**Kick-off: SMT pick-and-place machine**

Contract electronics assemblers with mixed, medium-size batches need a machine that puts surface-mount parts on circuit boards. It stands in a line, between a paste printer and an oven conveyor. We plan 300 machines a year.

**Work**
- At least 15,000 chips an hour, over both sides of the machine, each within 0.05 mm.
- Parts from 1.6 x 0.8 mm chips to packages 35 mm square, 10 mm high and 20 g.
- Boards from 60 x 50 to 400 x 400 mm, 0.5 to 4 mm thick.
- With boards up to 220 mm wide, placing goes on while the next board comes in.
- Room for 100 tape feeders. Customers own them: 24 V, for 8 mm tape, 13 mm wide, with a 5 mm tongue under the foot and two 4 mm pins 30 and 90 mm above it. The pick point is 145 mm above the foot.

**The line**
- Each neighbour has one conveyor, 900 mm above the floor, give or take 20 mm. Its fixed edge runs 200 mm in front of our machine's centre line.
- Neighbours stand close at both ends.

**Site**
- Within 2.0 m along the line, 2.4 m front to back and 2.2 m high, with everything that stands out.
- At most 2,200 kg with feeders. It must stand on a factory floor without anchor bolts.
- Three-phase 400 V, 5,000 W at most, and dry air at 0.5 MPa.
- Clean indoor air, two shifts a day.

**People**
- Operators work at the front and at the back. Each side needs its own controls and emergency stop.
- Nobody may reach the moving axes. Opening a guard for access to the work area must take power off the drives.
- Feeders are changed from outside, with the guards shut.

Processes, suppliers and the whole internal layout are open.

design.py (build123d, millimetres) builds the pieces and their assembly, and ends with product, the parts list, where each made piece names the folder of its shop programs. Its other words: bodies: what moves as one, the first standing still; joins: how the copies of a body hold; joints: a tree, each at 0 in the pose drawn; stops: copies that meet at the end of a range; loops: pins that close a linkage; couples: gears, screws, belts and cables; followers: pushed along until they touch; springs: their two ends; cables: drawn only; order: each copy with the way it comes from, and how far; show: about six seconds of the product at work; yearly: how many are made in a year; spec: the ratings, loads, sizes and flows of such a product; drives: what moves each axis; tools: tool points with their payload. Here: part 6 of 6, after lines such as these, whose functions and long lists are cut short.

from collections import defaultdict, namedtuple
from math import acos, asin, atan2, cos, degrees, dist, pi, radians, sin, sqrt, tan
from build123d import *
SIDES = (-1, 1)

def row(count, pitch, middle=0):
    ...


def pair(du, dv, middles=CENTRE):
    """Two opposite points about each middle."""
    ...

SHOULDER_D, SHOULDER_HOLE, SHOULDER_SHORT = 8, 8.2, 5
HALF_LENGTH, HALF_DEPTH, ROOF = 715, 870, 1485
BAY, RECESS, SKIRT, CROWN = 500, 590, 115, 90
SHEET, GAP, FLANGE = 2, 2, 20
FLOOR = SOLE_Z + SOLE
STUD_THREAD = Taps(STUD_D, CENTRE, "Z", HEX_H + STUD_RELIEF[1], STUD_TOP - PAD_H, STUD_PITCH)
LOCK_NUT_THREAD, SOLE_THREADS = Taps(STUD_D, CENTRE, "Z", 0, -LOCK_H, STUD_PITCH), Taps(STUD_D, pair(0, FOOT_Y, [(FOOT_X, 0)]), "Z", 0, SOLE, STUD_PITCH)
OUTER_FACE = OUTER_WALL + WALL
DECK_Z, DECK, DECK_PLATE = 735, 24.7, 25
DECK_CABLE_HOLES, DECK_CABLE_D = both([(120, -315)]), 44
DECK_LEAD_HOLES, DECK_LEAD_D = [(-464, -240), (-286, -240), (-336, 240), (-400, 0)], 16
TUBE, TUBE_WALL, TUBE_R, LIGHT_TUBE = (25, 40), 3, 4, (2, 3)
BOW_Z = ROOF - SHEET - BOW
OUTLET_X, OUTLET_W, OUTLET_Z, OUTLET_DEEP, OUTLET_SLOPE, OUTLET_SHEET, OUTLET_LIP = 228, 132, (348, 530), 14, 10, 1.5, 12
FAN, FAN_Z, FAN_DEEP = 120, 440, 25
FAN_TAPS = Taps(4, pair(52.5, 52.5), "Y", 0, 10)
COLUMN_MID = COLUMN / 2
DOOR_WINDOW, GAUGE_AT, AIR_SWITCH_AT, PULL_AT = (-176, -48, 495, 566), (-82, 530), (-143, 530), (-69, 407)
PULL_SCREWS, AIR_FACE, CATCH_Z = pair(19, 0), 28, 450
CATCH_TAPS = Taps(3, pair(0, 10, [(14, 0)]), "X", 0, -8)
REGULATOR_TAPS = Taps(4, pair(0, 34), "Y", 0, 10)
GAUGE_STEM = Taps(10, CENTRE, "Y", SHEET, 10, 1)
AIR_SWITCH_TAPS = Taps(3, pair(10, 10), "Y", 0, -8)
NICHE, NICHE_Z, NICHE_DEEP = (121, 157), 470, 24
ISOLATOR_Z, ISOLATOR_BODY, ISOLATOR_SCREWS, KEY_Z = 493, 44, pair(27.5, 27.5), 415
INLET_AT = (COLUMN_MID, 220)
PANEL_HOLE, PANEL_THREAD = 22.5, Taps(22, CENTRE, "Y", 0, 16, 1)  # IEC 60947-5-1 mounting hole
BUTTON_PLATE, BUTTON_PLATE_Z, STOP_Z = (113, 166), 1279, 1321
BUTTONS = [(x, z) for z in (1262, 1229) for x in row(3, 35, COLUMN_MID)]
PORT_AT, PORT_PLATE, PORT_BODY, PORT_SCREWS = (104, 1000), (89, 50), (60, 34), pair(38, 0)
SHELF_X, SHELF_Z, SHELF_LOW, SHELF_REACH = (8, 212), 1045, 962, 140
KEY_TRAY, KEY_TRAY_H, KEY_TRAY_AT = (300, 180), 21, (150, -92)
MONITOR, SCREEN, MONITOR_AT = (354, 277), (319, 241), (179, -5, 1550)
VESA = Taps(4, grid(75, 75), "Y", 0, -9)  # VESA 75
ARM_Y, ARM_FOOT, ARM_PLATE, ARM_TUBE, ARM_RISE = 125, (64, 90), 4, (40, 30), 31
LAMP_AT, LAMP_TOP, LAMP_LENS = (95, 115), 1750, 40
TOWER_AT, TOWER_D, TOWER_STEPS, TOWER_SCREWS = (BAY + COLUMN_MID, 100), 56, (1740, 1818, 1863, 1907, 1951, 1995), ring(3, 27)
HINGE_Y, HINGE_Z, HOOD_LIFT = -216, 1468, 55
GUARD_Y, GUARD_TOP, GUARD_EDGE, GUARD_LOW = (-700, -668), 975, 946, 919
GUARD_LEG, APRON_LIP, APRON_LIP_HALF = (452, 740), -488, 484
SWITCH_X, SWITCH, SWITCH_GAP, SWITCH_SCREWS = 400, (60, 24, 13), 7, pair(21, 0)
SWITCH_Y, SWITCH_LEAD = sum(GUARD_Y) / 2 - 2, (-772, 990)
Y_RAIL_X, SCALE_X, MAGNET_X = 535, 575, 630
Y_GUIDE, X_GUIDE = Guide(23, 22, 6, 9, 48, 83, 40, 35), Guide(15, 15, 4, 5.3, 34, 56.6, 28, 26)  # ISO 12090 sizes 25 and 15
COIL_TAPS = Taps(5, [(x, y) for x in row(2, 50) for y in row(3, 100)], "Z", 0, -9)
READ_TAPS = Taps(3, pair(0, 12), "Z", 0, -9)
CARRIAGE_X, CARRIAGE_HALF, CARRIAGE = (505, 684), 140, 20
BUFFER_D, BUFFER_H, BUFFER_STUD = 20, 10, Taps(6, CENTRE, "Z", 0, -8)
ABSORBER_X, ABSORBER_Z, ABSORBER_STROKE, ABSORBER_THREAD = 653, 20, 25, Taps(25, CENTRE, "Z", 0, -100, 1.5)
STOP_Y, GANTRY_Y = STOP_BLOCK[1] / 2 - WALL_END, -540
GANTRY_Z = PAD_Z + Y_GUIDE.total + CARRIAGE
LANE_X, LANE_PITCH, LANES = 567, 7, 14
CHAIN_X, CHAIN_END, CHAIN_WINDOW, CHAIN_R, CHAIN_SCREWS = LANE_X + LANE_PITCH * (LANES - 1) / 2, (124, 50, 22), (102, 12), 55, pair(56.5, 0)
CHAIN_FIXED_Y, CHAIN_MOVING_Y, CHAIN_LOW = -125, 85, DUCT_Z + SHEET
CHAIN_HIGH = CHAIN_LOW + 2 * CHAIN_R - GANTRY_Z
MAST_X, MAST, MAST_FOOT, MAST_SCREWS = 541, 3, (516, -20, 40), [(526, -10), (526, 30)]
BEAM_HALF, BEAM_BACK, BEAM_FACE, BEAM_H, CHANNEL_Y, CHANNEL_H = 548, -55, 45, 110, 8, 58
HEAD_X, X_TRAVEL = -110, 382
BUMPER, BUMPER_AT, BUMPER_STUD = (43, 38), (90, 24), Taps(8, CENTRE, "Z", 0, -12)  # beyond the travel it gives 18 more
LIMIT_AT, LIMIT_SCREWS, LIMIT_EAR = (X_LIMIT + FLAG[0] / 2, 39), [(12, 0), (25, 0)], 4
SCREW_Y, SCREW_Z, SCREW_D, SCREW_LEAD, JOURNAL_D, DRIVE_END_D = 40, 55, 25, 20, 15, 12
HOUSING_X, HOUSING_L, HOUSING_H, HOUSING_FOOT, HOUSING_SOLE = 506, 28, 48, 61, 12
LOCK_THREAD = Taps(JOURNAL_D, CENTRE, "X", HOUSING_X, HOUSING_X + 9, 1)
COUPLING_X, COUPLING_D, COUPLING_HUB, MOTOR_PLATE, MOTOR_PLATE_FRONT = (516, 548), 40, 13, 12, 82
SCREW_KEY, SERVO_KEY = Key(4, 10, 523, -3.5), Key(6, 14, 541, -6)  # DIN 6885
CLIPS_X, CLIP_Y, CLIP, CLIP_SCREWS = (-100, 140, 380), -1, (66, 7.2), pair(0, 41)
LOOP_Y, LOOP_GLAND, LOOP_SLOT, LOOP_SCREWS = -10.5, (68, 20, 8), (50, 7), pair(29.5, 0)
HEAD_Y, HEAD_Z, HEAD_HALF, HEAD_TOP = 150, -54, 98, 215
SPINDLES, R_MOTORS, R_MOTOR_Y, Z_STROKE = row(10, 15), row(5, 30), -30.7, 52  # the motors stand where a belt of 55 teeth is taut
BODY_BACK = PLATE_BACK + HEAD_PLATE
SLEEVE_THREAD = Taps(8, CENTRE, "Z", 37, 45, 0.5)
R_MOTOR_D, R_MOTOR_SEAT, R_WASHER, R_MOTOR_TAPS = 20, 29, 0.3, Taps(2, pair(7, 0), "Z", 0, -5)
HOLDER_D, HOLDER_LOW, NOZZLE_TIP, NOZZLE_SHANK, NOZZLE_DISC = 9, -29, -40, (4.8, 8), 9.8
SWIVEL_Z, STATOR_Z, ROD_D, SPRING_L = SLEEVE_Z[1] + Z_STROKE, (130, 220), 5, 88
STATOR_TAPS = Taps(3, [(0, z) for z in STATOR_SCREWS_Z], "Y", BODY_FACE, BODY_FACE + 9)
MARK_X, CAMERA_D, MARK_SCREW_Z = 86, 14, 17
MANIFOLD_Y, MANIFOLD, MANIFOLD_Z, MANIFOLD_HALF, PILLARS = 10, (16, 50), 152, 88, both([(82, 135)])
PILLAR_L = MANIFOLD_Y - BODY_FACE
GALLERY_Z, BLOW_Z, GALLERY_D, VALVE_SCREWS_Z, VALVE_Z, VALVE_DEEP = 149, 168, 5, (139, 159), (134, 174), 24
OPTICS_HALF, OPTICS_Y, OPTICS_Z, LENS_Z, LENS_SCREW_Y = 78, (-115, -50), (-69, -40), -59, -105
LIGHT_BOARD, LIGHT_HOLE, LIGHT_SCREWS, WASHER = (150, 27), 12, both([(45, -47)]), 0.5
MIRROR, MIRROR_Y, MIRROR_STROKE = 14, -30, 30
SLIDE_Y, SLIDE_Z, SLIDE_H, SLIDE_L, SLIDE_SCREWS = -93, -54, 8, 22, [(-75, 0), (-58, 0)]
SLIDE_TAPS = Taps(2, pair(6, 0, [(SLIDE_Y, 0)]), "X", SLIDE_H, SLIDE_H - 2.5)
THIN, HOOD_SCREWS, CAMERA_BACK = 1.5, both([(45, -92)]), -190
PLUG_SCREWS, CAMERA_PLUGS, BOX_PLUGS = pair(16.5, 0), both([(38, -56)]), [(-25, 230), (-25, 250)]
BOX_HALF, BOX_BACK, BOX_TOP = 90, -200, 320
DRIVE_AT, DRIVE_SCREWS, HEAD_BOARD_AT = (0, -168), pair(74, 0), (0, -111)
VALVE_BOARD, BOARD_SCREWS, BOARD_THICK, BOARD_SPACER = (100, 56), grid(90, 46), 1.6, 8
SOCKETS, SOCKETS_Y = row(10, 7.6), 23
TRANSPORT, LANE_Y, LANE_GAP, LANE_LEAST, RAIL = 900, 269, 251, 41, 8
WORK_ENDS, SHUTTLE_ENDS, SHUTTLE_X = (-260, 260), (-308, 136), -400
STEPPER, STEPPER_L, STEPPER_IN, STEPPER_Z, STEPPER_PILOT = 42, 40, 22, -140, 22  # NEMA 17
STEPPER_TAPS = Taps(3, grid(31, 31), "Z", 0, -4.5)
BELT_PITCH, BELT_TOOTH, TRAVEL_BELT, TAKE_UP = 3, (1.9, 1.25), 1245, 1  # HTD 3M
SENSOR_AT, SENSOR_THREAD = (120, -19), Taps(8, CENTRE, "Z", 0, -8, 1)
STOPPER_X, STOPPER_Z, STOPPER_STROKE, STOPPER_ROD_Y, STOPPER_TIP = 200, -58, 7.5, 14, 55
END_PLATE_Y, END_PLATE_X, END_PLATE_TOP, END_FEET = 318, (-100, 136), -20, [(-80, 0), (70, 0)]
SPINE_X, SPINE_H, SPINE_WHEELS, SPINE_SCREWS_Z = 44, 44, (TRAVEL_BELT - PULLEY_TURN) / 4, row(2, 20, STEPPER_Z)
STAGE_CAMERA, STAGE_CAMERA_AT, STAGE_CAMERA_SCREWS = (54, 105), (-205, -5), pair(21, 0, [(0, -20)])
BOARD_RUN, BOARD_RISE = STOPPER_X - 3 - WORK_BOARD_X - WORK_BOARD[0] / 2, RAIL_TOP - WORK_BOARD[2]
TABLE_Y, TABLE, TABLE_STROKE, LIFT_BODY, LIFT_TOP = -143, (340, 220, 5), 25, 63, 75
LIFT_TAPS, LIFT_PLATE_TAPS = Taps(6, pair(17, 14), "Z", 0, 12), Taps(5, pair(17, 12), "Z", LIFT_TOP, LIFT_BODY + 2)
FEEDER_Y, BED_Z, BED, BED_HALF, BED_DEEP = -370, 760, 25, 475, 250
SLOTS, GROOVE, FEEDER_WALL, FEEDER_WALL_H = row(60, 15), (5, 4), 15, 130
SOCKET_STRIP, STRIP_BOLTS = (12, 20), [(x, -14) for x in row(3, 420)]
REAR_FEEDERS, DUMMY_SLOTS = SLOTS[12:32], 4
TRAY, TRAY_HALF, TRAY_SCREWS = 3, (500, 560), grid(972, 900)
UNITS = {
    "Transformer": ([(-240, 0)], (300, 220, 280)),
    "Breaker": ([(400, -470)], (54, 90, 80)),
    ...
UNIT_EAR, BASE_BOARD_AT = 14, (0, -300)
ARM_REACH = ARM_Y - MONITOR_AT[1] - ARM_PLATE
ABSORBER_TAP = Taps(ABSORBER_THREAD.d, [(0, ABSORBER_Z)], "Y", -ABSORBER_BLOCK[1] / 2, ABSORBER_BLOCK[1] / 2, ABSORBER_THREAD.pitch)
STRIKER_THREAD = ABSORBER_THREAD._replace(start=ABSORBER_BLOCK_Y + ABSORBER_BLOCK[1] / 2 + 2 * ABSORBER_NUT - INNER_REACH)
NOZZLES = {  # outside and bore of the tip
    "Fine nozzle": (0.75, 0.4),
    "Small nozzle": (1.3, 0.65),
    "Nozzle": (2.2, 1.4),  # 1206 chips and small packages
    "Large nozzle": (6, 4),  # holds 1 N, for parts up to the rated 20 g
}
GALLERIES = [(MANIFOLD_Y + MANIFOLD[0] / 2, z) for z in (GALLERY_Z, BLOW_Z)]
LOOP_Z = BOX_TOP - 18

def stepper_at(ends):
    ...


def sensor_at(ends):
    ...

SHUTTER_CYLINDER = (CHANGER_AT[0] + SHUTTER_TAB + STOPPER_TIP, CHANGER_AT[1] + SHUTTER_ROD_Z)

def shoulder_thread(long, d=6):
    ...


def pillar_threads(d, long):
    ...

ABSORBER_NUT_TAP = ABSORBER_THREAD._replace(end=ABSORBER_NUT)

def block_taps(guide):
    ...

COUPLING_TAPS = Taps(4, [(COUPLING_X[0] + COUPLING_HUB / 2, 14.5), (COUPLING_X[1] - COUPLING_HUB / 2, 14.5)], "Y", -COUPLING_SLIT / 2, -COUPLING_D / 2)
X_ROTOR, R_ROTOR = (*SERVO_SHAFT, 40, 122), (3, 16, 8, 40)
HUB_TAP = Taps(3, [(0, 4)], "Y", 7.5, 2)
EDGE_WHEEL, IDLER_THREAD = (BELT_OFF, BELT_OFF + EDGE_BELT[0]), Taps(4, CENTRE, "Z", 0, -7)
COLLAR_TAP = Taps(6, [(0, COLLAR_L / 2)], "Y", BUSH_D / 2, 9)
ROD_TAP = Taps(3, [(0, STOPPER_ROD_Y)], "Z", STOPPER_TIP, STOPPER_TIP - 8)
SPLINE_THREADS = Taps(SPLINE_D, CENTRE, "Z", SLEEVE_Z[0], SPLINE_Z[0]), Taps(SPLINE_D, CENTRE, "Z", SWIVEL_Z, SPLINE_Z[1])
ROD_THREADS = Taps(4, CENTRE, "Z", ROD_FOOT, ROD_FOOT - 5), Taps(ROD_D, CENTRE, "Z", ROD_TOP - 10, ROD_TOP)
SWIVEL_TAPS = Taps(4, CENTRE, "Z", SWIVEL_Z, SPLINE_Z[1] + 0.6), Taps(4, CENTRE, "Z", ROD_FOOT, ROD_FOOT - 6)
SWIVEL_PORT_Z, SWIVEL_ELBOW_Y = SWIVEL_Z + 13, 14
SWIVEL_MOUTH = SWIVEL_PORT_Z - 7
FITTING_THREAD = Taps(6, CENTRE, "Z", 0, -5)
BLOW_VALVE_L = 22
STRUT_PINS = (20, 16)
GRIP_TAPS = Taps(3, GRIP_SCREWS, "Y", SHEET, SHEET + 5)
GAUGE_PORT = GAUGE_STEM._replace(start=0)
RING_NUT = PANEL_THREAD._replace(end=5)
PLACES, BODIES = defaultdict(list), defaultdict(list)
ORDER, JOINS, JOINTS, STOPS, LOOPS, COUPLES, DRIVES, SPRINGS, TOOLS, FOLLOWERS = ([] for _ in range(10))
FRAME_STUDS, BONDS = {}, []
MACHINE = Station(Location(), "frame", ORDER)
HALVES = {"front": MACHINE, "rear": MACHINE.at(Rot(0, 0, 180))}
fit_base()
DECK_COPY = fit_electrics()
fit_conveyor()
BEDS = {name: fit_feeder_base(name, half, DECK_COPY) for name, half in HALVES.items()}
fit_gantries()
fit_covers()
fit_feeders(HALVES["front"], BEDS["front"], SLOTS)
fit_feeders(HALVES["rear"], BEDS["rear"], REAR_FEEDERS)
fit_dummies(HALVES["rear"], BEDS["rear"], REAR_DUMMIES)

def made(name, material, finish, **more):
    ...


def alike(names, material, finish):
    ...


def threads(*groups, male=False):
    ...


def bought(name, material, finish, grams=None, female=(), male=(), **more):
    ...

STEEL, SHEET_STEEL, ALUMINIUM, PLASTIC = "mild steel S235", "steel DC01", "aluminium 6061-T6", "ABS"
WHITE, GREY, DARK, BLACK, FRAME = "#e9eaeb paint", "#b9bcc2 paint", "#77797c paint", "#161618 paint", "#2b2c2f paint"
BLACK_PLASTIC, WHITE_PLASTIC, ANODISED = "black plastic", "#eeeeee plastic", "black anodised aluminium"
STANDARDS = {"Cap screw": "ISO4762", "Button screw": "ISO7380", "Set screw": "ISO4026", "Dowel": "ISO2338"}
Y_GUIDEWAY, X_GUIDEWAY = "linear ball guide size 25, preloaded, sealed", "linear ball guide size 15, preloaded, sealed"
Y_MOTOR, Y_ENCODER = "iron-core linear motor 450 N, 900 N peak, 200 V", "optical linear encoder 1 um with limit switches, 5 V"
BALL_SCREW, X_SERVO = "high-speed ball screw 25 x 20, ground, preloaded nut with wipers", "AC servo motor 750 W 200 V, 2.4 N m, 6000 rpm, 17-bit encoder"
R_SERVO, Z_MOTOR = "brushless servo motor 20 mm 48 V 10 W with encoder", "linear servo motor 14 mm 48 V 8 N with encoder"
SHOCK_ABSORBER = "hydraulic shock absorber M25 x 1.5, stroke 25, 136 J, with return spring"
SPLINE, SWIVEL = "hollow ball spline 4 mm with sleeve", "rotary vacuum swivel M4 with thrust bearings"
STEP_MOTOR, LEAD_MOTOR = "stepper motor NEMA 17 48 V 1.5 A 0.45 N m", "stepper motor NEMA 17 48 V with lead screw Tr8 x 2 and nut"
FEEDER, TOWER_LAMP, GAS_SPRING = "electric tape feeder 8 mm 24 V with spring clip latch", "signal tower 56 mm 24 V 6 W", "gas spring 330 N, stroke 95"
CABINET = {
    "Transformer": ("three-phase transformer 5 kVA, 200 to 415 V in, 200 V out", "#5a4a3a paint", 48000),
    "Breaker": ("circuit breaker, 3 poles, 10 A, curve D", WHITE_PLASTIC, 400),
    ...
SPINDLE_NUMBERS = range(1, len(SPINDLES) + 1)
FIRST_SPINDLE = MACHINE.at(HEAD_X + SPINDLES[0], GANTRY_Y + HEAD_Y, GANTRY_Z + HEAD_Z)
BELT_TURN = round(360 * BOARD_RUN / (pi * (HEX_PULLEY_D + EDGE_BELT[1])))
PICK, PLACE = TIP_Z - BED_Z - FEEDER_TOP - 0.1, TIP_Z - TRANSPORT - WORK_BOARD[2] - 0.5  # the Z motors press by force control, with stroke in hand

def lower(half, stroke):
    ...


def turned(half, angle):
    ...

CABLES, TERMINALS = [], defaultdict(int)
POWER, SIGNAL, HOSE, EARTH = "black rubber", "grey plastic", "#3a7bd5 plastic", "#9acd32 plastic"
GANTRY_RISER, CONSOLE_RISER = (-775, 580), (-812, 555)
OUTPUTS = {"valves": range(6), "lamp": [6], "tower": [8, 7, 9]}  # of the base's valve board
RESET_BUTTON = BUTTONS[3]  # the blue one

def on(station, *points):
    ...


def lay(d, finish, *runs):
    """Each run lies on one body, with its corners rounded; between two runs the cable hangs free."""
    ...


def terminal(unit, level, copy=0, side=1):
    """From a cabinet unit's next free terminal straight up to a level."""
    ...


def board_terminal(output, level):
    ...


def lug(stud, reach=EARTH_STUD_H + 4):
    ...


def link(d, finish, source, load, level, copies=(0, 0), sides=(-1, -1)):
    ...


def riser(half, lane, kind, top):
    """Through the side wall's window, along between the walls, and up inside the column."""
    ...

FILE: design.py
def wire_supply():
    front, rear = HALVES.values()
    (mains_x, z), (air_x, _) = [(BAY + x, z) for x, z in pair(30, 0, [INLET_AT])]
    back, x = NICHE_DEEP + 55 - HALF_DEPTH, BAY + COLUMN_MID
    lay(12, POWER, on(rear, (mains_x, -HALF_DEPTH - 60, z), (mains_x, -640, z), (mains_x, -520, 330), (mains_x, -200, 330)) + on(
        front, (-mains_x, -60, ISOLATOR_Z), (-mains_x, -440, ISOLATOR_Z), (x - 11, -440, ISOLATOR_Z), (x - 11, back, ISOLATOR_Z)))
    lay(10, POWER, on(front, (x + 11, back, ISOLATOR_Z), (x + 11, -700, ISOLATOR_Z), (x + 11, -600, 400), (x + 11, -503, 400)) + terminal("Breaker", 400, side=-1)[::-1])
    link(10, POWER, "Breaker", "Mains filter", 300, sides=(1, 1))
    link(10, POWER, "Mains filter", "Transformer", 480, sides=(-1, 1))
    link(10, POWER, "Transformer", "Branch breakers", 475)
    for unit, level in (("Logic supply", 490), ("Contactor", 460), ("Computer", 500), ("Vacuum pump", 470)):
        link(8, POWER, "Branch breakers", unit, level, sides=(1, -1))
    link(6, EARTH, "Breaker", "Terminal rail", 310, sides=(-1, 1))
    link(7, POWER, "Logic supply", "Fuse rail", 330, sides=(1, -1))
    link(7, POWER, "Motor supply", "Fuse rail", 345, sides=(1, -1))
    for d in (8, 4):  # the first contactor hands on the drives' supply, and the safety relay's cores
        link(d, POWER, "Contactor", "Contactor", 280, (0, 1), (1, -1))
    link(8, POWER, "Contactor", "Motor supply", 360, (1, 0), (1, 1))
    link(8, POWER, "Contactor", "Servo amplifier", 375, (1, 0), (1, -1))
    link(5, SIGNAL, "Computer", "Servo amplifier", 485, (0, 5))
    for k in range(5):  # the amplifiers hand on their supply and their bus
        link(8, POWER, "Servo amplifier", "Servo amplifier", 365, (k, k + 1))
        link(4, SIGNAL, "Servo amplifier", "Servo amplifier", 345, (k, k + 1))
    link(7, POWER, "Fuse rail", "Stepper rack", 390)
    link(5, SIGNAL, "Computer", "Stepper rack", 510)
    link(4, POWER, "Fuse rail", "Safety relay", 315)
    link(4, POWER, "Safety relay", "Contactor", 290)
    link(4, POWER, "Safety relay", "Valve island", 400, sides=(1, -1))
    link(4, SIGNAL, "Safety relay", "Computer", 505, sides=(1, -1))
    link(5, POWER, "Fuse rail", "Computer", 515)
    floor, (x, y) = FLOOR + TRAY + BOARD_SPACER + BOARD_THICK, BASE_BOARD_AT
    for d, finish, unit, level, u in ((4, POWER, "Fuse rail", 250, -35), (4, SIGNAL, "Computer", 520, 32)):
        lay(d, finish, terminal(unit, level, side=-1) + on(MACHINE, (x + u, y - 22, level), (x + u, y - 22, floor)))
    for output in OUTPUTS["valves"]:
        lay(4, SIGNAL, board_terminal(output, 250 + 5 * output) + terminal("Valve island", 250 + 5 * output, side=-1)[::-1])
    for output in OUTPUTS["tower"][1:]:  # the other two colours join the tower's cable
        lay(3, SIGNAL, board_terminal(output, 190) + board_terminal(OUTPUTS["tower"][0], 230)[1:])
    for key, level in (("supply", 420), ("tray", 240)):
        stud = FRAME_STUDS["front", key]
        lay(6, EARTH, terminal("Terminal rail", level, side=-1) + lug(stud, level - stud.spot(0, 0, 0)[2])[::-1])
    for cover, frame, loop in BONDS:
        if loop:  # in the narrow gap behind a side panel the slack lies flat
            start, end = (lug(stud)[0][1] for stud in (cover, frame))
            lay(4, EARTH, [("frame", spot) for spot in (start, start + loop, end + loop, end)])
        else:
            lay(4, EARTH, lug(cover), lug(frame)[::-1])
    x, back = GAUGE_AT[0] - BAY, AIR_FACE + SHEET + 46 - HALF_DEPTH
    lay(8, HOSE, on(rear, (air_x, 40 - HALF_DEPTH, z), (air_x, 720, z)) + on(front, (x, -720, GAUGE_AT[1] - 22), (x, back, GAUGE_AT[1] - 22)))
    lay(8, HOSE, on(front, (x, back, GAUGE_AT[1] + 22), (x, -380, GAUGE_AT[1] + 22), (-440, -380, GAUGE_AT[1] + 22)) + terminal("Valve island", 530, side=-1)[::-1])
    switch, face, z = AIR_SWITCH_AT[0] - BAY, AIR_FACE - HALF_DEPTH, GAUGE_AT[1]
    lay(4, HOSE, on(front, (x - 25, face + 25, z - 2.5), (switch, face + 25, z - 2.5), (switch, face, z - 2.5)))
    lay(4, SIGNAL, on(front, (switch, face, z + 3), (switch, -350, z + 3), (-440, -350, z + 3)) + terminal("Computer", z + 3, side=-1)[::-1])
    x, back = BAY + COLUMN_MID, NICHE_DEEP + 40 - HALF_DEPTH
    lay(4, SIGNAL, on(front, (x, back, KEY_Z), (x, -330, KEY_Z), (470, -330, KEY_Z), (470, -330, 540)) + terminal("Computer", 540, side=-1)[::-1])


def wire_console(name, half):
    y, stem = CONSOLE_RISER[0], 40 - HALF_DEPTH
    column = half.at(BAY, 0, 0)
    lamp, arm, slope = LAMP_AT[1] - HALF_DEPTH, ARM_Y - HALF_DEPTH, ARM_REACH * tan(radians(ARM_RISE))
    (hole, high), edge, low = SWITCH_LEAD, APRON_LIP_HALF + 3, GUARD_TOP + SWITCH[2] / 2
    leads = [(4, "Safety relay", high, on(half, (BAY + 35, hole, high), (edge, hole, high), (edge, SWITCH_Y, low), (SWITCH_X + SWITCH[0] / 2, SWITCH_Y, low))),
             (4, "Computer", PORT_AT[1] - 60, on(column, (PORT_AT[0], y, PORT_AT[1]), (PORT_AT[0], 22 - HALF_DEPTH, PORT_AT[1])))]
    leads += [(4, "Safety relay" if (x, z) == RESET_BUTTON else "Computer", z - 200, on(column, (x, y + 6 * (z > BUTTONS[-1][1]), z), (x, stem - SHEET, z))) for x, z in sorted(BUTTONS)]
    leads.insert(6, (4, "Safety relay", 1080, on(column, (COLUMN_MID + 14, y, 1280), (COLUMN_MID, y, STOP_Z), (COLUMN_MID, stem - SHEET - 1, STOP_Z))))
    leads.append((4, "lamp", 1340, on(column, (LAMP_AT[0], y, 1420), (LAMP_AT[0], lamp, 1420), (LAMP_AT[0], lamp, ROOF - 40))))
    if name == "rear":
        x, over = OUTER_FACE - 7, BOW_Z + 15  # beside the energy chain, then over it
        leads.append((5, "tower", 1380, on(half, (x, -700, 1380), (x, TOWER_AT[1], 1380), (x, TOWER_AT[1], over), (*TOWER_AT, over), (*TOWER_AT, TOWER_STEPS[0]))))
    leads.append((6, "Computer", 1430, on(column, (MONITOR_AT[0], arm, 1430), (MONITOR_AT[0], arm, ROOF + ARM_PLATE + 2), (MONITOR_AT[0], arm - ARM_REACH + 10, ROOF + ARM_PLATE + slope - 4),
                                         (MONITOR_AT[0], arm - ARM_REACH - ARM_PLATE, ROOF + ARM_PLATE + slope - 2))))
    for lane, (d, unit, top, end) in enumerate(leads):
        level, side = CONSOLE_RISER[1], 1 if name == "rear" else -1
        start = terminal(unit, level, side=side) if unit in UNITS else board_terminal(OUTPUTS[unit][0], level)
        lay(d, SIGNAL, start + riser(half, lane, CONSOLE_RISER, top) + end)
    x, hole, z = KEY_TRAY_AT[0] - 45, KEY_TRAY_AT[1] + KEY_TRAY[1] / 2 - 20 - HALF_DEPTH, SHELF_Z + SHEET + 7
    lay(2.5, SIGNAL, on(column, (x, hole - 20, z), (x, hole, z), (x, hole, SHELF_Z - 15), (PORT_AT[0] - 15, hole, PORT_AT[1] + 8), (PORT_AT[0] - 15, 8 - HALF_DEPTH, PORT_AT[1] + 8)))
    for x in row(2, 2 * OUTLET_X, -52):
        back = SHEET + FAN_DEEP - RECESS
        lay(4, POWER, on(half, (x, back, FAN_Z + 52), (x, back + 25, FAN_Z + 52), (x, back + 25, 620)) + terminal("Fuse rail", 620, side=1 if name == "rear" else -1)[::-1])


def through_deck(half, d, finish, unit, level, *points):
    """The last point lies over a hole in the deck."""
    lay(d, finish, on(half, *points, (*points[-1][:2], level)) + terminal(unit, level, side=1)[::-1])


def wire_conveyor(name, half):
    low, side = TRANSPORT + STEPPER_Z, 1 if name == "front" else -1
    (left, y), (right, _) = DECK_CABLE_HOLES
    motor, face = stepper_at(WORK_ENDS)[0] - STEPPER / 2, -LANE_Y - RAIL
    through_deck(half, 4, POWER, "Stepper rack", 630, (motor, 20 - LANE_Y, low), (right + 12, 20 - LANE_Y, low), (right + 12, y + 6, low))
    through_deck(half, 4, POWER, "Stepper rack", 635, (-motor, face - 20, low), (left - 50, face - 20, low), (left - 8, y, low))
    x, z = sensor_at(WORK_ENDS)
    through_deck(half, 4, SIGNAL, "Computer", 640, (x, face, TRANSPORT + z), (x, y + 14, TRANSPORT + z))
    z = TRANSPORT + STOPPER_Z
    through_deck(half, 4, HOSE, "Valve island", 645, (side * (STOPPER_X - 11), 8 - LANE_Y, z), (side * 155, 8 - LANE_Y, z), (side * 155, 8 - LANE_Y, 785), (side * (right + 2), y, 785))
    x = STAGE_CAMERA_AT[0] + STAGE_CAMERA[0] / 2
    through_deck(half, 5, SIGNAL, "Computer", 660, (x, y + 8, 815), (left + 4, y + 8, 815))
    x, z = SHUTTER_CYLINDER
    through_deck(half, 4, HOSE, "Valve island", 650, (x, face - 11, TRANSPORT + z - 11), (x, face - 11, 810), (right - 10, y + 6, 775))
    through_deck(half, 4, HOSE, "Valve island", 655, (30, TABLE_Y - 21, low - 8), (30, y - 6, low - 8), (right - 10, y - 6, low - 8))
    x, strip, z = SLOTS[-1] + 10, FEEDER_Y - BED_DEEP - SOCKET_STRIP[0] / 2, BED_Z + STRIP_BOLTS[0][1]
    route = [(x, strip, z), (BED_HALF + 18, strip, z), (BED_HALF + 18, FEEDER_Y + 22, z - 6), (right + 80, FEEDER_Y + 22, z - 6), (right + 4, y - 12, z + 12)]
    through_deck(half, 4, SIGNAL, "Computer", 665, *route)
    through_deck(half, 4, POWER, "Fuse rail", 668, *[(-u, v, w) for u, v, w in route])
    shuttle = "inlet" if name == "front" else "outlet"
    for (x, y), start, level in zip(DECK_LEAD_HOLES, (STEPPER / 2 - SPINE_WHEELS, STEPPER_L - END_PLATE_Y, SPINE_WHEELS - STEPPER / 2), (672, 677, 682)):
        through_deck(half, 4, POWER, "Stepper rack", level, (x, start, low), (x, y, low))
    x, z = sensor_at(SHUTTLE_ENDS)
    rail, loop = half.at(SHUTTLE_X, face, 0).on(f"{shuttle} shuttle"), DECK_Z + 12
    lay(3, SIGNAL, on(rail, (x, 0, TRANSPORT + z), (x, -15, TRANSPORT + z), (0, -15, 835), (0, -15, loop), (0, 0, loop)),
        on(half, (SHUTTLE_X, -14, loop), (SHUTTLE_X, 0, loop), (SHUTTLE_X, 0, 688)) + terminal("Computer", 688, side=1)[::-1])


def wire_gantry(name, half, first_amplifier):
    """Fourteen cables and hoses lie side by side in the energy chain; six go on in the flat X loop, between its two support bands."""
    gantry = half.at(0, GANTRY_Y, GANTRY_Z).on(f"{name} Y")
    head = gantry.at(HEAD_X, HEAD_Y, HEAD_Z).on(f"{name} X")
    high, top, servo, coil, left = 150, BEAM_H + 3.6, BEAM_HALF + MOTOR_PLATE, -CARRIAGE, -MAGNET_X
    level, low, upper, drop = GANTRY_RISER[1], CHAIN_LOW + CHAIN_END[2] / 2, CHAIN_HIGH + CHAIN_END[2] / 2, MAST_FOOT[0] - 1
    fixed, moving, loop_end, gland = CHAIN_FIXED_Y + CHAIN_END[1] / 2, CHAIN_MOVING_Y + CHAIN_END[1] / 2, CLIPS_X[0] - 30, -BOX_HALF - LOOP_GLAND[2]

    def chain(lane, d, finish, start, end, *more):
        """Behind the moving end it turns inward, and comes down beside the mast at a y of its own."""
        x, y = LANE_X + LANE_PITCH * lane, LOOP_Y + LANE_PITCH * (6.5 - lane)
        lay(d, finish, start + riser(half, lane, GANTRY_RISER, low) + on(half, (x, fixed, low)), on(gantry, (x, moving, upper), (x, y, upper), (drop, y, upper), *end(y)), *more)

    for u, _ in CHAIN_SCREWS:  # the chain's side links
        lay(10, POWER, on(half, (CHAIN_X + u, fixed, low), (CHAIN_X + u, fixed + 5, low)), on(gantry, (CHAIN_X + u, moving + 5, upper), (CHAIN_X + u, moving, upper)))
    for y in row(2, LOOP_SLOT[0] - 5, LOOP_Y):  # the loop's support bands
        lay(3, POWER, on(gantry, (CLIPS_X[0] + 10, y, top), (loop_end, y, top)), on(head, (gland - 5, y - HEAD_Y, LOOP_Z), (-BOX_HALF, y - HEAD_Y, LOOP_Z)))
    sensor, y_in, z = LIMIT_AT[0] + 32, LIMIT_AT[1], BEAM_H + 2.1
    chain(0, 4, SIGNAL, terminal("Computer", level, side=-1), lambda y: [(drop, y, z), (sensor + 20, y_in, z), (sensor, y_in, z)])
    chain(1, 4, SIGNAL, terminal("Computer", level, side=-1), lambda y: [(drop, y, z), (-sensor - 50, y, z), (-sensor - 50, y + 26, z), (-sensor - 20, y_in, z), (-sensor, y_in, z)])
    for lane, d, x, y_in in ((2, 5, left + 4, 53), (3, 7, left - 2, 48)):
        chain(lane, d, POWER if d > 5 else SIGNAL, terminal("Servo amplifier", level, first_amplifier + 2), lambda y: [(drop, y, top), (-BEAM_HALF - 20, y, top), (x, y_in, top), (x, y_in, coil)])
    hoses = {"Vacuum pump": (GALLERIES[0], 9, 62), "Valve island": (GALLERIES[1], BLOW_VALVE_L, 50)}
    for lane, unit in enumerate((*hoses, "Fuse rail", "Fuse rail", "Computer", "Computer"), 4):
        inside = LOOP_Y + LANE_PITCH * (6.5 - lane) - HEAD_Y
        end = [(18 * lane - 135, inside, LOOP_Z), (18 * lane - 135, inside, HEAD_TOP + SHEET + 66)]
        if unit in hoses:
            (y_in, z_in), long, x = hoses[unit]
            port = -MANIFOLD_HALF - long
            end = [(-x, inside, LOOP_Z), (-x, BODY_BACK - 15, LOOP_Z), (port - 26, y_in - 50, LOOP_Z - 20), (port - 26, y_in, LOOP_Z - 60), (port - 26, y_in, z_in), (port, y_in, z_in)]
        chain(lane, 6, HOSE if unit in hoses else POWER, terminal(unit, level, side=1), lambda y: [(drop, y, top), (loop_end, y, top)], on(head, (gland - 5, inside, LOOP_Z), *end))
    ends = [(7, 0, servo + 30, SCREW_Y, SCREW_Z + 50), (5, 0, servo + 105, SCREW_Y, SCREW_Z + 50), (7, 1, MAGNET_X + 3, -48, coil), (5, 1, MAGNET_X - 4, -53, coil)]
    for lane, (d, amplifier, x, y_in, z_in) in enumerate(ends, 10):
        chain(lane, d, POWER if d > 5 else SIGNAL, terminal("Servo amplifier", level, first_amplifier + amplifier),
              lambda y: [(drop, y, high), (x if z_in > 0 else servo, y, high), (x, y_in, high), (x, y_in, z_in)])
    wire_head(name, head)


def wire_head(name, head):
    hub, board = DRIVE_AT[1] + 22, HEAD_TOP + SHEET + BOARD_SPACER + BOARD_THICK
    front = MANIFOLD_Y + MANIFOLD[0] + VALVE_DEEP / 2
    for n, x, socket in zip(SPINDLE_NUMBERS, SPINDLES, SOCKETS):
        lay(3, POWER, on(head, (x, -42, STATOR_Z[1]), (x, -42, 276), (0.9 * x, hub, 276)))
        lay(2, SIGNAL, on(head, (x, front - 5, VALVE_Z[1]), (x + 7.5, front - 5, 246), (x + 7.5, -50, 246), (socket, HEAD_BOARD_AT[1] + SOCKETS_Y, 246), (socket, HEAD_BOARD_AT[1] + SOCKETS_Y, board)))
        lay(2, SIGNAL, on(head, (x, front + 5, VALVE_Z[1]), (x + 7.5, front + 5, 266), (x + 7.5, -50, 266), (0.8 * x, hub + 15, 266), (0.8 * x, hub, 266)))
        lay(3, HOSE, on(head, (x, front, VALVE_Z[0] - 12), (x, front, SWIVEL_MOUTH - Z_STROKE / 2)),
            on(head.on(f"{name} Z{n} rod"), (x, SWIVEL_ELBOW_Y, SWIVEL_MOUTH - Z_STROKE / 2), (x, SWIVEL_ELBOW_Y, SWIVEL_MOUTH)))

    def up_the_side(d, side, y, z, *start):
        edge = side * (HEAD_HALF + 1.5)
        lay(d, POWER, on(head, *start, (edge, y, start[-1][2]), (edge, y, z), (side * 76, BODY_BACK - 12, z), (side * 64, hub + 20, z), (side * 64, hub, z)))
    for x, y, z, drop in zip(R_MOTORS, (-30, -25, -20, -25, -30), (240, 246, 252, 246, 240), (-24, -28, -32, -28, -24)):
        up_the_side(3, 1 if x > 0 else -1, y, z, (x, R_MOTOR_Y, R_MOTOR_SEAT - R_ROTOR[3]), (x, R_MOTOR_Y, drop))
    up_the_side(2, 1, -40, 252, (-15, OPTICS_Y[1] + WASHER + BOARD_THICK, LENS_Z + 13), (-15, -40, LENS_Z + 13), (-15, -44, -28))
    up_the_side(2, -1, -8, 264, (-HEAD_HALF - 1.5, GALLERIES[1][0], BLOW_Z + 7), (-HEAD_HALF - 1.5, GALLERIES[1][0], BLOW_Z + 25))
    for side in SIDES:
        up_the_side(2.5, side, -14, 258, (side * MARK_X, 0, 62), (side * MARK_X, 0, 90))
    for u, d, finish in ((-35, 3, POWER), (32, 3, SIGNAL)):
        lay(d, finish, on(head, (u, hub, board + 13), (u, HEAD_BOARD_AT[1] - 22, board + 13), (u, HEAD_BOARD_AT[1] - 22, board)))
    back, plug, z = OPTICS_Y[0] - 30, CAMERA_BACK + 5, CAMERA_PLUGS[0][1]
    for x, socket in zip(R_MOTORS, (-45, -38, -31, 33, 39)):
        lay(2, SIGNAL, on(head, (x, back, z), (x, back - 8, z), (socket, plug + 8, z), (socket, plug, z)))
    x = OPTICS_HALF + 3.5
    lay(4, POWER, on(head, (x, SLIDE_Y - SLIDE_L / 2 - 4, z), (x, back - 6, z), (46, plug + 12, z), (46, plug, z)))
    for (x, z), (u, v), y in zip(CAMERA_PLUGS, BOX_PLUGS, (BOX_BACK - 28, BOX_BACK - 35)):
        lay(6, POWER, on(head, (x, CAMERA_BACK - 10, z), (x, y, z), (u, y, v), (u, BOX_BACK - 10, v)))
        lay(6, POWER, on(head, (u, BOX_BACK + 5, v), (u, DRIVE_AT[1] - 22, v)))


wire_supply()
for number, (half_name, station) in enumerate(HALVES.items()):
    wire_console(half_name, station)
    wire_conveyor(half_name, station)
    wire_gantry(half_name, station, 3 * number)


product = {
    "name": "SMT pick-and-place machine, two gantries with ten spindles each",
    "yearly": 300,
    "pieces": {
        **made("Foot pad", "steel C45", "blackened steel"),
        **made("Foot stud", "steel C45", "blackened steel", threads=threads(STUD_THREAD, male=True)),
        **made("Foot lock nut", "steel C45", "blackened steel", threads=threads(LOCK_NUT_THREAD)),
        **made("Sole plate", STEEL, FRAME, threads=threads(SOLE_THREADS)),
        **alike(["Side wall", "Cross wall", "Floor beam", "Cover post", "Cover rail", "Cover lug", "Roof bow", "Hinge plate"], STEEL, FRAME),
        **alike(["Deck", "Y beam", "Stop block"], STEEL, "blackened steel"),
        **made("Striker", "steel C45", "blackened steel", threads=threads(STRIKER_THREAD, male=True)),
        **made("Absorber block", ALUMINIUM, ANODISED, threads=threads(ABSORBER_TAP)),
        **made("Electrics tray", "galvanised steel DX51D", "zinc steel"),
        **alike(["Lower side panel", "Upper side panel", "Side roof", "Tower roof", "Middle roof", "Air column", "Isolator column", "Plain column", "Inlet column",
                 "Upper column", "Console column", "Outer cheek", "Inner cheek", "Air door", "Shelf bracket", "Keyboard tray", "Mouse hanger", "Mouse tray", "Slit guard"], SHEET_STEEL, WHITE),
        **alike(["Arm foot", "Arm strut", "VESA plate"], STEEL, WHITE),
        **alike(["Bay panel", "Outlet cover", "Guard flap", "Button plate"], SHEET_STEEL, GREY),
        **alike(["Air bracket", "Isolator niche"], SHEET_STEEL, DARK),
        **alike(["Guard bar", "Hood apron", "Cable duct", "Camera cover", "Head shelf", "Head cover"], SHEET_STEEL, BLACK),
        **alike(["Hood cheek", "Hood bar"], STEEL, BLACK),
        **made("Hood pane", "acrylic", "#141417 plastic"),
        **made("Glazing strip", STEEL, "#e8481f paint"),
        **alike(["X beam", "Manifold"], "aluminium 6063-T6", ANODISED),
        **alike(["Y carriage", "Bumper block", "Bearing housing", "Nut housing", "Motor plate", "Head plate", "Camera block", "Nozzle changer"], ALUMINIUM, ANODISED),
        **alike(["Fixed rail", "Moving rail", "Shuttle rail", "End plate", "Shuttle spine", "Belt clamp", "Feeder bed", "Feeder wall"], ALUMINIUM, "aluminium"),
        **made("Head body", "aluminium A356", "aluminium"),
        **alike(["Bearing retainer", "Chain mast", "Limit flag", "Support table", "Table carrier", "Level yoke", "Yoke bracket"], STEEL, "zinc steel"),
        **alike(["Cable clip", "Bearing keeper", "Mirror yoke", "Lane lip", "Shuttle lip", "Changer shutter", "Reject box", "Lane hex shaft", "Shuttle hex shaft"], "stainless steel 304", "stainless steel"),
        **alike([*NOZZLES, "Nozzle holder"], "stainless steel 303", "stainless steel"),
        **alike(["Bearing spacer", "Inner spacer"], "brass C360", "brass"),
        **made("Nozzle clip", "stainless spring steel 301", "stainless steel", flexible=True),
        **made("Lift spring", "spring steel", "steel"),
        **alike(["Lane runner", "Shuttle runner"], "acetal (POM)", WHITE_PLASTIC),
        **alike(["Light board", "Valve board"], "FR4", "green"),

        **{name: {"bought": f"{standard} {name.rpartition(' ')[2]}"} for name in PLACES for kind, standard in STANDARDS.items() if name.startswith(kind + " ")},
        **{f"Shoulder screw 8x{long}": bought(f"shoulder screw 8 x {long} M6", "steel C45", "blackened steel", male=[shoulder_thread(long)]) for long in (SHOULDER_SHORT, *STRUT_PINS)},
        "Shutter pin": bought("shoulder screw 5 x 1.7 M4", "stainless steel 304", "stainless steel", male=[shoulder_thread(THIN + 0.2, 4)]),
        "Spring nut": {"bought": "ISO7040 M5"},
        "Board washer": {"bought": "NYLON M3"},
        "Motor washer": {"bought": "ISO7089 M2"},
        "Earth stud": bought("weld-on earthing stud M5 with cable lug and nut", STEEL, "copper"),
        **{name: bought(f"parallel key DIN 6885 A {key.wide} x {key.wide} x {key.long}", "steel C45", "steel") for name, key in (("Screw key", SCREW_KEY), ("Servo key", SERVO_KEY))},
        "Absorber": bought(SHOCK_ABSORBER, "steel C45", "blackened steel", 270, male=[ABSORBER_THREAD]),
        "Absorber rod": bought(SHOCK_ABSORBER, "hardened shaft steel", "chrome"),
        "Absorber nut": bought("lock nut M25 x 1.5", "steel C45", "blackened steel", female=[ABSORBER_NUT_TAP]),
        "Chain end": bought("energy chain 102 wide inside, bend radius 55, 650 long: its end bracket with strain relief", "PA6-GF30", BLACK_PLASTIC),
        "Loop gland": bought("strain relief gland for a flat cable 50 x 7", "PA6", BLACK_PLASTIC),
        "Nozzle O-ring": {"bought": "ORING 3x1"},
        "Board spacer": bought("hexagon spacer M3 x 8, male and female", "brass C360", "brass", None, pillar_threads(3, BOARD_SPACER)[1:], pillar_threads(3, BOARD_SPACER)[:1]),
        "Panel pillar": bought("hexagon spacer M5 x 25, male and female", "steel C45", "zinc steel", None, pillar_threads(5, TUBE[0])[1:], pillar_threads(5, TUBE[0])[:1]),
        "Manifold pillar": bought("hexagon spacer M4 x 65, male and female", "steel C45", "zinc steel", None, pillar_threads(4, PILLAR_L)[1:], pillar_threads(4, PILLAR_L)[:1]),
        "Buffer": bought("urethane buffer 20 x 10 on an M6 stud", "TPU", "#c8862a plastic", 8, male=[BUFFER_STUD]),
        "Rail buffer": bought("elastomer profile bumper 43 x 38 on an M8 stud, stroke 18, 157 J in an emergency stop", "TPU", BLACK_PLASTIC, 60, male=[BUMPER_STUD]),
        "Limit sensor": bought("flat inductive proximity switch 24 V, senses 3 mm upward", "PBT-GF30", BLACK_PLASTIC),
        "Board sensor": bought("side-looking photo sensor M8 24 V", "brass C360", "chrome", male=[SENSOR_THREAD._replace(pitch=None)]),
        "Y rail": bought(Y_GUIDEWAY, "bearing steel 100Cr6", "steel"),
        "Y block": bought(Y_GUIDEWAY, "bearing steel 100Cr6", "steel", 540, [block_taps(Y_GUIDE)]),
        "X rail": bought(X_GUIDEWAY, "bearing steel 100Cr6", "steel"),
        "X block": bought(X_GUIDEWAY, "bearing steel 100Cr6", "steel", 180, [block_taps(X_GUIDE)]),
        "Magnet plate": bought(Y_MOTOR, STEEL, "nickel"),
        "Y coil": bought(Y_MOTOR, STEEL, BLACK_PLASTIC, 2600, [COIL_TAPS]),
        "Tape scale": bought(Y_ENCODER, "stainless steel 304", "gold"),
        "Read head": bought(Y_ENCODER, ALUMINIUM, BLACK_PLASTIC, 40, [READ_TAPS]),
        "Ball screw": bought(BALL_SCREW, "bearing steel 100Cr6", "steel", male=[LOCK_THREAD, LOCK_THREAD._replace(start=-LOCK_THREAD.start, end=-LOCK_THREAD.end)]),
        "Ball nut": bought(BALL_SCREW, "bearing steel 100Cr6", "steel"),
        "Bearing lock nut": bought("self-locking bearing nut GUK M15 x 1 with nylon insert", "steel C45", "blackened steel", female=[LOCK_THREAD._replace(end=HOUSING_X + 8)]),
        "Coupling": bought("disc coupling 40 mm, clamping hubs with keyways, bores 12 and 19, 10 N m", ALUMINIUM, "aluminium", female=[COUPLING_TAPS]),
        "X servo": bought(X_SERVO, ALUMINIUM, BLACK_PLASTIC, 1900),
        "X servo rotor": bought(X_SERVO, "steel C45", "steel"),
        **{f"{kind} {race} ring": bought(name, "bearing steel 100Cr6", "steel") for race in ("inner", "outer") for kind, name in (
            ("Thrust bearing", "angular contact ball bearing 7002, 15 x 32 x 9"), ("Spindle bearing", "shielded ball bearing MR128, 8 x 12 x 3.5"))},
        "Spline sleeve": bought(SPLINE, "bearing steel 100Cr6", "steel", male=[SLEEVE_THREAD]),
        "Spline shaft": bought(SPLINE, "bearing steel 100Cr6", "steel", male=SPLINE_THREADS),
        "Swivel rotor": bought(SWIVEL, "stainless steel 303", "stainless steel", female=SWIVEL_TAPS[:1]),
        "Swivel housing": bought(SWIVEL, ALUMINIUM, "aluminium", female=SWIVEL_TAPS[1:]),
        "Z stator": bought(Z_MOTOR, ALUMINIUM, BLACK_PLASTIC, 210, [STATOR_TAPS]),
        "Z rod": bought(Z_MOTOR, "stainless steel 304", "stainless steel", male=ROD_THREADS),
        "R servo": bought(R_SERVO, ALUMINIUM, BLACK_PLASTIC, 55, [R_MOTOR_TAPS]),
        "R servo rotor": bought(R_SERVO, "steel C45", "steel"),
        "Spindle pulley": bought("timing pulley 2 mm, 20 teeth, bore M8 x 0.5", ALUMINIUM, "aluminium", female=[SLEEVE_THREAD]),
        "R motor pulley": bought("timing pulley 2 mm, 10 teeth, bore 3 with a flat", "brass C360", "brass"),
        "R belt": bought("toothed belt 2 mm x 5, 110 long", "rubber CR", "black rubber"),
        "Vacuum valve": bought("3/2 solenoid valve 24 V 1 W with vacuum sensor and filter", PLASTIC, WHITE_PLASTIC, 16),
        "Blow valve": bought("3/2 solenoid valve 24 V 1 W with throttle, M6 stem and 6 mm push-in port", "brass C360", "nickel", 18, male=[FITTING_THREAD]),
        "Hose fitting": bought("push-in fitting M6 for 6 mm hose", "brass C360", "nickel", male=[FITTING_THREAD]),
        "Part camera": bought("megapixel camera 24 V 2 W with lens, 20.5 mm field", ALUMINIUM, BLACK_PLASTIC, 55),
        "Stage camera": bought("megapixel camera 24 V 6 W with lens and ring light, 42 mm field", ALUMINIUM, BLACK_PLASTIC, 420),
        "Mark camera": bought("mark camera 24 V 3 W with ring light", ALUMINIUM, BLACK_PLASTIC, 30),
        "Prism": bought("mirror prism 14 x 14 x 156", "glass", "chrome"),
        "Mirror stage": bought("miniature linear motor stage 48 V 5 N with encoder", "steel C45", "steel"),
        "Stage table": bought("miniature linear motor stage 48 V 5 N with encoder", "steel C45", "steel", female=[SLIDE_TAPS]),
        "Mirror rail": bought("miniature linear ball guide size 7 with end stops", "steel C45", "steel"),
        "Mirror block": bought("miniature linear ball guide size 7 with end stops", "steel C45", "steel", female=[SLIDE_TAPS]),
        "Plug": bought("D-sub connector, 15 ways", "zinc", "nickel", 12),
        "Head drive": bought("servo drive module, 16 axes, 48 V 1 A, 3 A peak, with force control, camera hub, 10 analogue inputs and a valve output", ALUMINIUM, "aluminium", 550),
        "Stepper": bought(STEP_MOTOR, STEEL, BLACK_PLASTIC, 230, [STEPPER_TAPS]),
        "Stepper rotor": bought(STEP_MOTOR, "steel C45", "steel"),
        "Width stepper": bought(LEAD_MOTOR, STEEL, BLACK_PLASTIC, 230, [STEPPER_TAPS]),
        "Lead screw": bought(LEAD_MOTOR, "stainless steel 303", "stainless steel"),
        "Lead nut": bought(LEAD_MOTOR, "phosphor bronze", "brass"),
        "Motor pulley": bought("timing pulley 3 mm, 20 teeth, bore 5", ALUMINIUM, "aluminium", female=[HUB_TAP]),
        "Shaft pulley": bought("timing pulley 3 mm, 20 teeth, hexagon bore 8", ALUMINIUM, "aluminium", female=[HUB_TAP]),
        "Drive belt": bought("toothed belt 3 mm x 6, 273 long", "rubber CR", "black rubber"),
        "Travel belt": bought(f"toothed belt 3 mm x 6, {TRAVEL_BELT} long", "rubber CR", "black rubber"),
        "Lane belt": bought("antistatic edge belt 4 x 1 for a lane", "rubber NBR", "#2f6b45 rubber"),
        "Shuttle belt": bought("antistatic edge belt 4 x 1 for a shuttle", "rubber NBR", "#2f6b45 rubber"),
        "Idler stud": bought("idler 16 mm on a ball bearing and an M4 stud", "steel C45", "steel", male=[IDLER_THREAD]),
        "Idler wheel": bought("idler 16 mm on a ball bearing and an M4 stud", ALUMINIUM, "aluminium"),
        "Return stud": bought("idler 18 mm on a ball bearing and an M4 stud", "steel C45", "steel", male=[IDLER_THREAD]),
        "Return wheel": bought("idler 18 mm on a ball bearing and an M4 stud", ALUMINIUM, "aluminium"),
        "Pulley bearing": bought("belt pulley 20 mm with hexagon bore, in a ball bearing", "steel C45", "steel"),
        "Belt pulley": bought("belt pulley 20 mm with hexagon bore, in a ball bearing", "acetal (POM)", WHITE_PLASTIC),
        "Shaft bearing": bought("ball bearing with hexagon bore 8 and locking collar", "steel C45", "steel"),
        "Hex hub": bought("ball bearing with hexagon bore 8 and locking collar", "steel C45", "steel", female=[HUB_TAP]),
        "Lane guide shaft": bought("hardened and ground shaft 20 h6 x 554", "hardened shaft steel", "chrome"),
        "Shuttle guide shaft": bought("hardened and ground shaft 20 h6 x 652", "hardened shaft steel", "chrome"),
        "Ball bushing": bought("flanged linear ball bushing LMF20", "bearing steel 100Cr6", "steel", 180),
        "Shaft collar": bought("shaft collar 20 x 32 x 15", "steel C45", "blackened steel", female=[COLLAR_TAP]),
        "Small cylinder": bought("single-acting air cylinder 10 x 7.5", ALUMINIUM, "aluminium"),
        "Small cylinder rod": bought("single-acting air cylinder 10 x 7.5", "stainless steel 303", "stainless steel", female=[ROD_TAP]),
        "Lift cylinder": bought("guided single-acting air cylinder 25 x 25", ALUMINIUM, "aluminium", female=[LIFT_TAPS]),
        "Lift ram": bought("guided single-acting air cylinder 25 x 25", "steel C45", "steel", female=[LIFT_PLATE_TAPS]),
        "Support pin": bought("board support pin, adjustable in height, with magnet foot", "steel C45", "nickel"),
        "Work board": bought("circuit board to be populated, 300 x 250 x 1.6", "FR4", "#1d7a46 plastic", 220, prop=True),
        "Feeder body": bought(FEEDER, "aluminium A380", "#18181a plastic", 1100),
        "Feeder lever": bought(FEEDER, "stainless steel 304", "stainless steel"),
        "Reel hanger": bought(FEEDER, "aluminium A380", "aluminium", 140),
        "Dummy feeder": bought("dummy feeder, 4 slots wide, with spring clip latch", PLASTIC, "#18181a plastic", 500),
        "Socket strip": bought("feeder socket strip, 60 ways, 24 V", "PBT-GF30", BLACK_PLASTIC),
        "Strut rod": bought(GAS_SPRING, "steel C45", "chrome"),
        "Strut tube": bought(GAS_SPRING, STEEL, BLACK),
        "Hood rest": bought("nylon rest block", "PA6", BLACK_PLASTIC),
        "Hood switch": bought("coded magnetic safety switch, two channels, 24 V", "PA6", "red plastic"),
        "Hood actuator": bought("coded magnet actuator for the safety switch, closes it within 8 mm", "PA6", "red plastic"),
        "Hood grip": bought("recessed grip 90 x 28", PLASTIC, "#6a6c70 plastic", female=[GRIP_TAPS]),
        "Fixed leaf": bought("weld-on piano hinge with a 110 degree stop", STEEL, DARK),
        "Door leaf": bought("weld-on piano hinge with a 110 degree stop", STEEL, DARK),
        "Door pull": bought("flush pull 48 x 29", PLASTIC, BLACK_PLASTIC),
        "Door catch": bought("magnetic catch 30 N", PLASTIC, BLACK_PLASTIC, female=[CATCH_TAPS]),
        "Air regulator": bought("air filter and regulator 0.7 MPa", "zinc", DARK, 450, [REGULATOR_TAPS, GAUGE_PORT]),
        "Gauge case": bought("pressure gauge 55 mm, 1 MPa", PLASTIC, BLACK_PLASTIC, male=[GAUGE_STEM]),
        "Gauge dial": bought("pressure gauge 55 mm, 1 MPa", PLASTIC, "#c8ccd0 plastic"),
        "Pressure switch": bought("digital pressure switch 24 V", PLASTIC, "#b8b8ac plastic", female=[AIR_SWITCH_TAPS]),
        "Isolator": bought("rotary isolator, 3 poles, 32 A", PLASTIC, "#e0a020 plastic"),
        "Isolator knob": bought("rotary isolator, 3 poles, 32 A", PLASTIC, "#b01820 plastic"),
        **{f"{colour} button": bought(f"{colour.lower()} push button 22 mm 24 V", PLASTIC, finish, male=[PANEL_THREAD])
           for colour, finish in (("Red", "#d8202a plastic"), ("Green", "#22b04a plastic"), ("White", WHITE_PLASTIC), ("Blue", "#2038b0 plastic"))},
        "Stop button": bought("emergency stop button 40 mm, two break contacts", PLASTIC, "#c02028 plastic", male=[PANEL_THREAD]),
        "Stop collar": bought("yellow collar 60 mm for an emergency stop", PLASTIC, "#d8c020 plastic"),
        "Key switch": bought("key switch 22 mm 24 V", PLASTIC, "chrome", male=[PANEL_THREAD]),
        "Mains gland": bought("cable gland M22 x 1", "PA6", BLACK_PLASTIC, male=[PANEL_THREAD]),
        "Air inlet": bought("bulkhead air fitting M22 x 1", "brass C360", "nickel", male=[PANEL_THREAD]),
        "Ring nut": bought("knurled ring nut M22 x 1", "PA6", BLACK_PLASTIC, female=[RING_NUT]),
        "Lamp pole": bought("blue call lamp 24 V 1 W on a pole", PLASTIC, WHITE_PLASTIC, male=[PANEL_THREAD]),
        "Lamp lens": bought("blue call lamp 24 V 1 W on a pole", "PC", "#2448b8 plastic"),
        "Port panel": bought("panel with USB and teach box sockets", PLASTIC, "#c4c6c9 plastic"),
        "Monitor": bought("15 inch monitor 24 V 20 W", PLASTIC, WHITE_PLASTIC, 2900, [VESA]),
        "Screen": bought("15 inch monitor 24 V 20 W", "glass", "#a9adb0 plastic"),
        "Keyboard": bought("compact USB keyboard", PLASTIC, "#dcdddf plastic"),
        "Mouse": bought("cordless mouse", PLASTIC, "#c4c6c9 plastic", 90),
        "Tower pole": bought(TOWER_LAMP, PLASTIC, WHITE_PLASTIC),
        **{name: bought(TOWER_LAMP, "PC", finish, 60) for name, finish in (("Green tier", "#10884a plastic"), ("Amber tier", "#f09a28 plastic"), ("Red tier", "#cc2038 plastic"), ("Tower cap", WHITE_PLASTIC))},
        "Fan": bought("fan 120 mm 24 V 5 W", "PBT-GF30", BLACK_PLASTIC, female=[FAN_TAPS]),
        "Dock buffer": bought("D buffer 112 x 56 for the feeder cart", "rubber NR", "black rubber"),
        **{name: bought(title, STEEL, finish, grams) for name, (title, finish, grams) in CABINET.items()},
    },
    "bodies": dict(BODIES),
    "joins": JOINS,
    "joints": JOINTS,
    "stops": STOPS,
    "loops": LOOPS,
    "couples": COUPLES,
    "followers": FOLLOWERS,
    "springs": SPRINGS,
    "drives": DRIVES,
    "tools": TOOLS,
    "cables": CABLES,
    "order": ORDER,
    "show": [
        {"move": {"front hood": HOOD_LIFT, "front stopper": STOPPER_STROKE, "board": BOARD_RUN, "front lane belts": BELT_TURN}, "seconds": 1},
        {"move": {**lower("front", PICK), **lower("rear", PICK)}, "seconds": 0.4},
        {"move": {**lower("front", 0), **lower("rear", 0), "front table": TABLE_STROKE - BOARD_RISE}, "seconds": 0.4},
        {"move": {"front mirror": MIRROR_STROKE, "front Y": 120, "front X": 80}, "seconds": 0.7},
        {"move": {"front mirror": 0, "front Y": 230, "front X": 160, **turned("front", 90)}, "seconds": 0.7},
        {"move": lower("front", PLACE), "seconds": 0.4},
        {"move": lower("front", 0), "seconds": 0.4},
        {"move": {"front Y": 0, "front X": 330, "rear Y": 540, "rear X": 60, **turned("rear", -90), "outlet far rail": 200, "outlet shuttle": 200}, "seconds": 1.2},
        {"move": {**lower("front", PICK), **lower("rear", PLACE)}, "seconds": 0.4},
        {"move": {**lower("front", 0), **lower("rear", 0)}, "seconds": 0.4},
    ],
    "spec": {
        "grams": 1805000 + 1300 * (len(SLOTS) + len(REAR_FEEDERS)),  # the machine, and its feeders at an estimated 1.3 kg each
        "size": [None, None, TOWER_STEPS[-1]],
        "mates": [["VESA plate-1", "VESA 75"]],
        "flows": [{"of": "air", "bar": 0.8, "in": FIRST_SPINDLE.spot(0, 0, NOZZLE_TIP + 1), "out": FIRST_SPINDLE.spot(0, SWIVEL_ELBOW_Y, SWIVEL_MOUTH + 1), "bore": 1}],  # vacuum
        "volts": 400,
        "watts": 5000,
    },
}
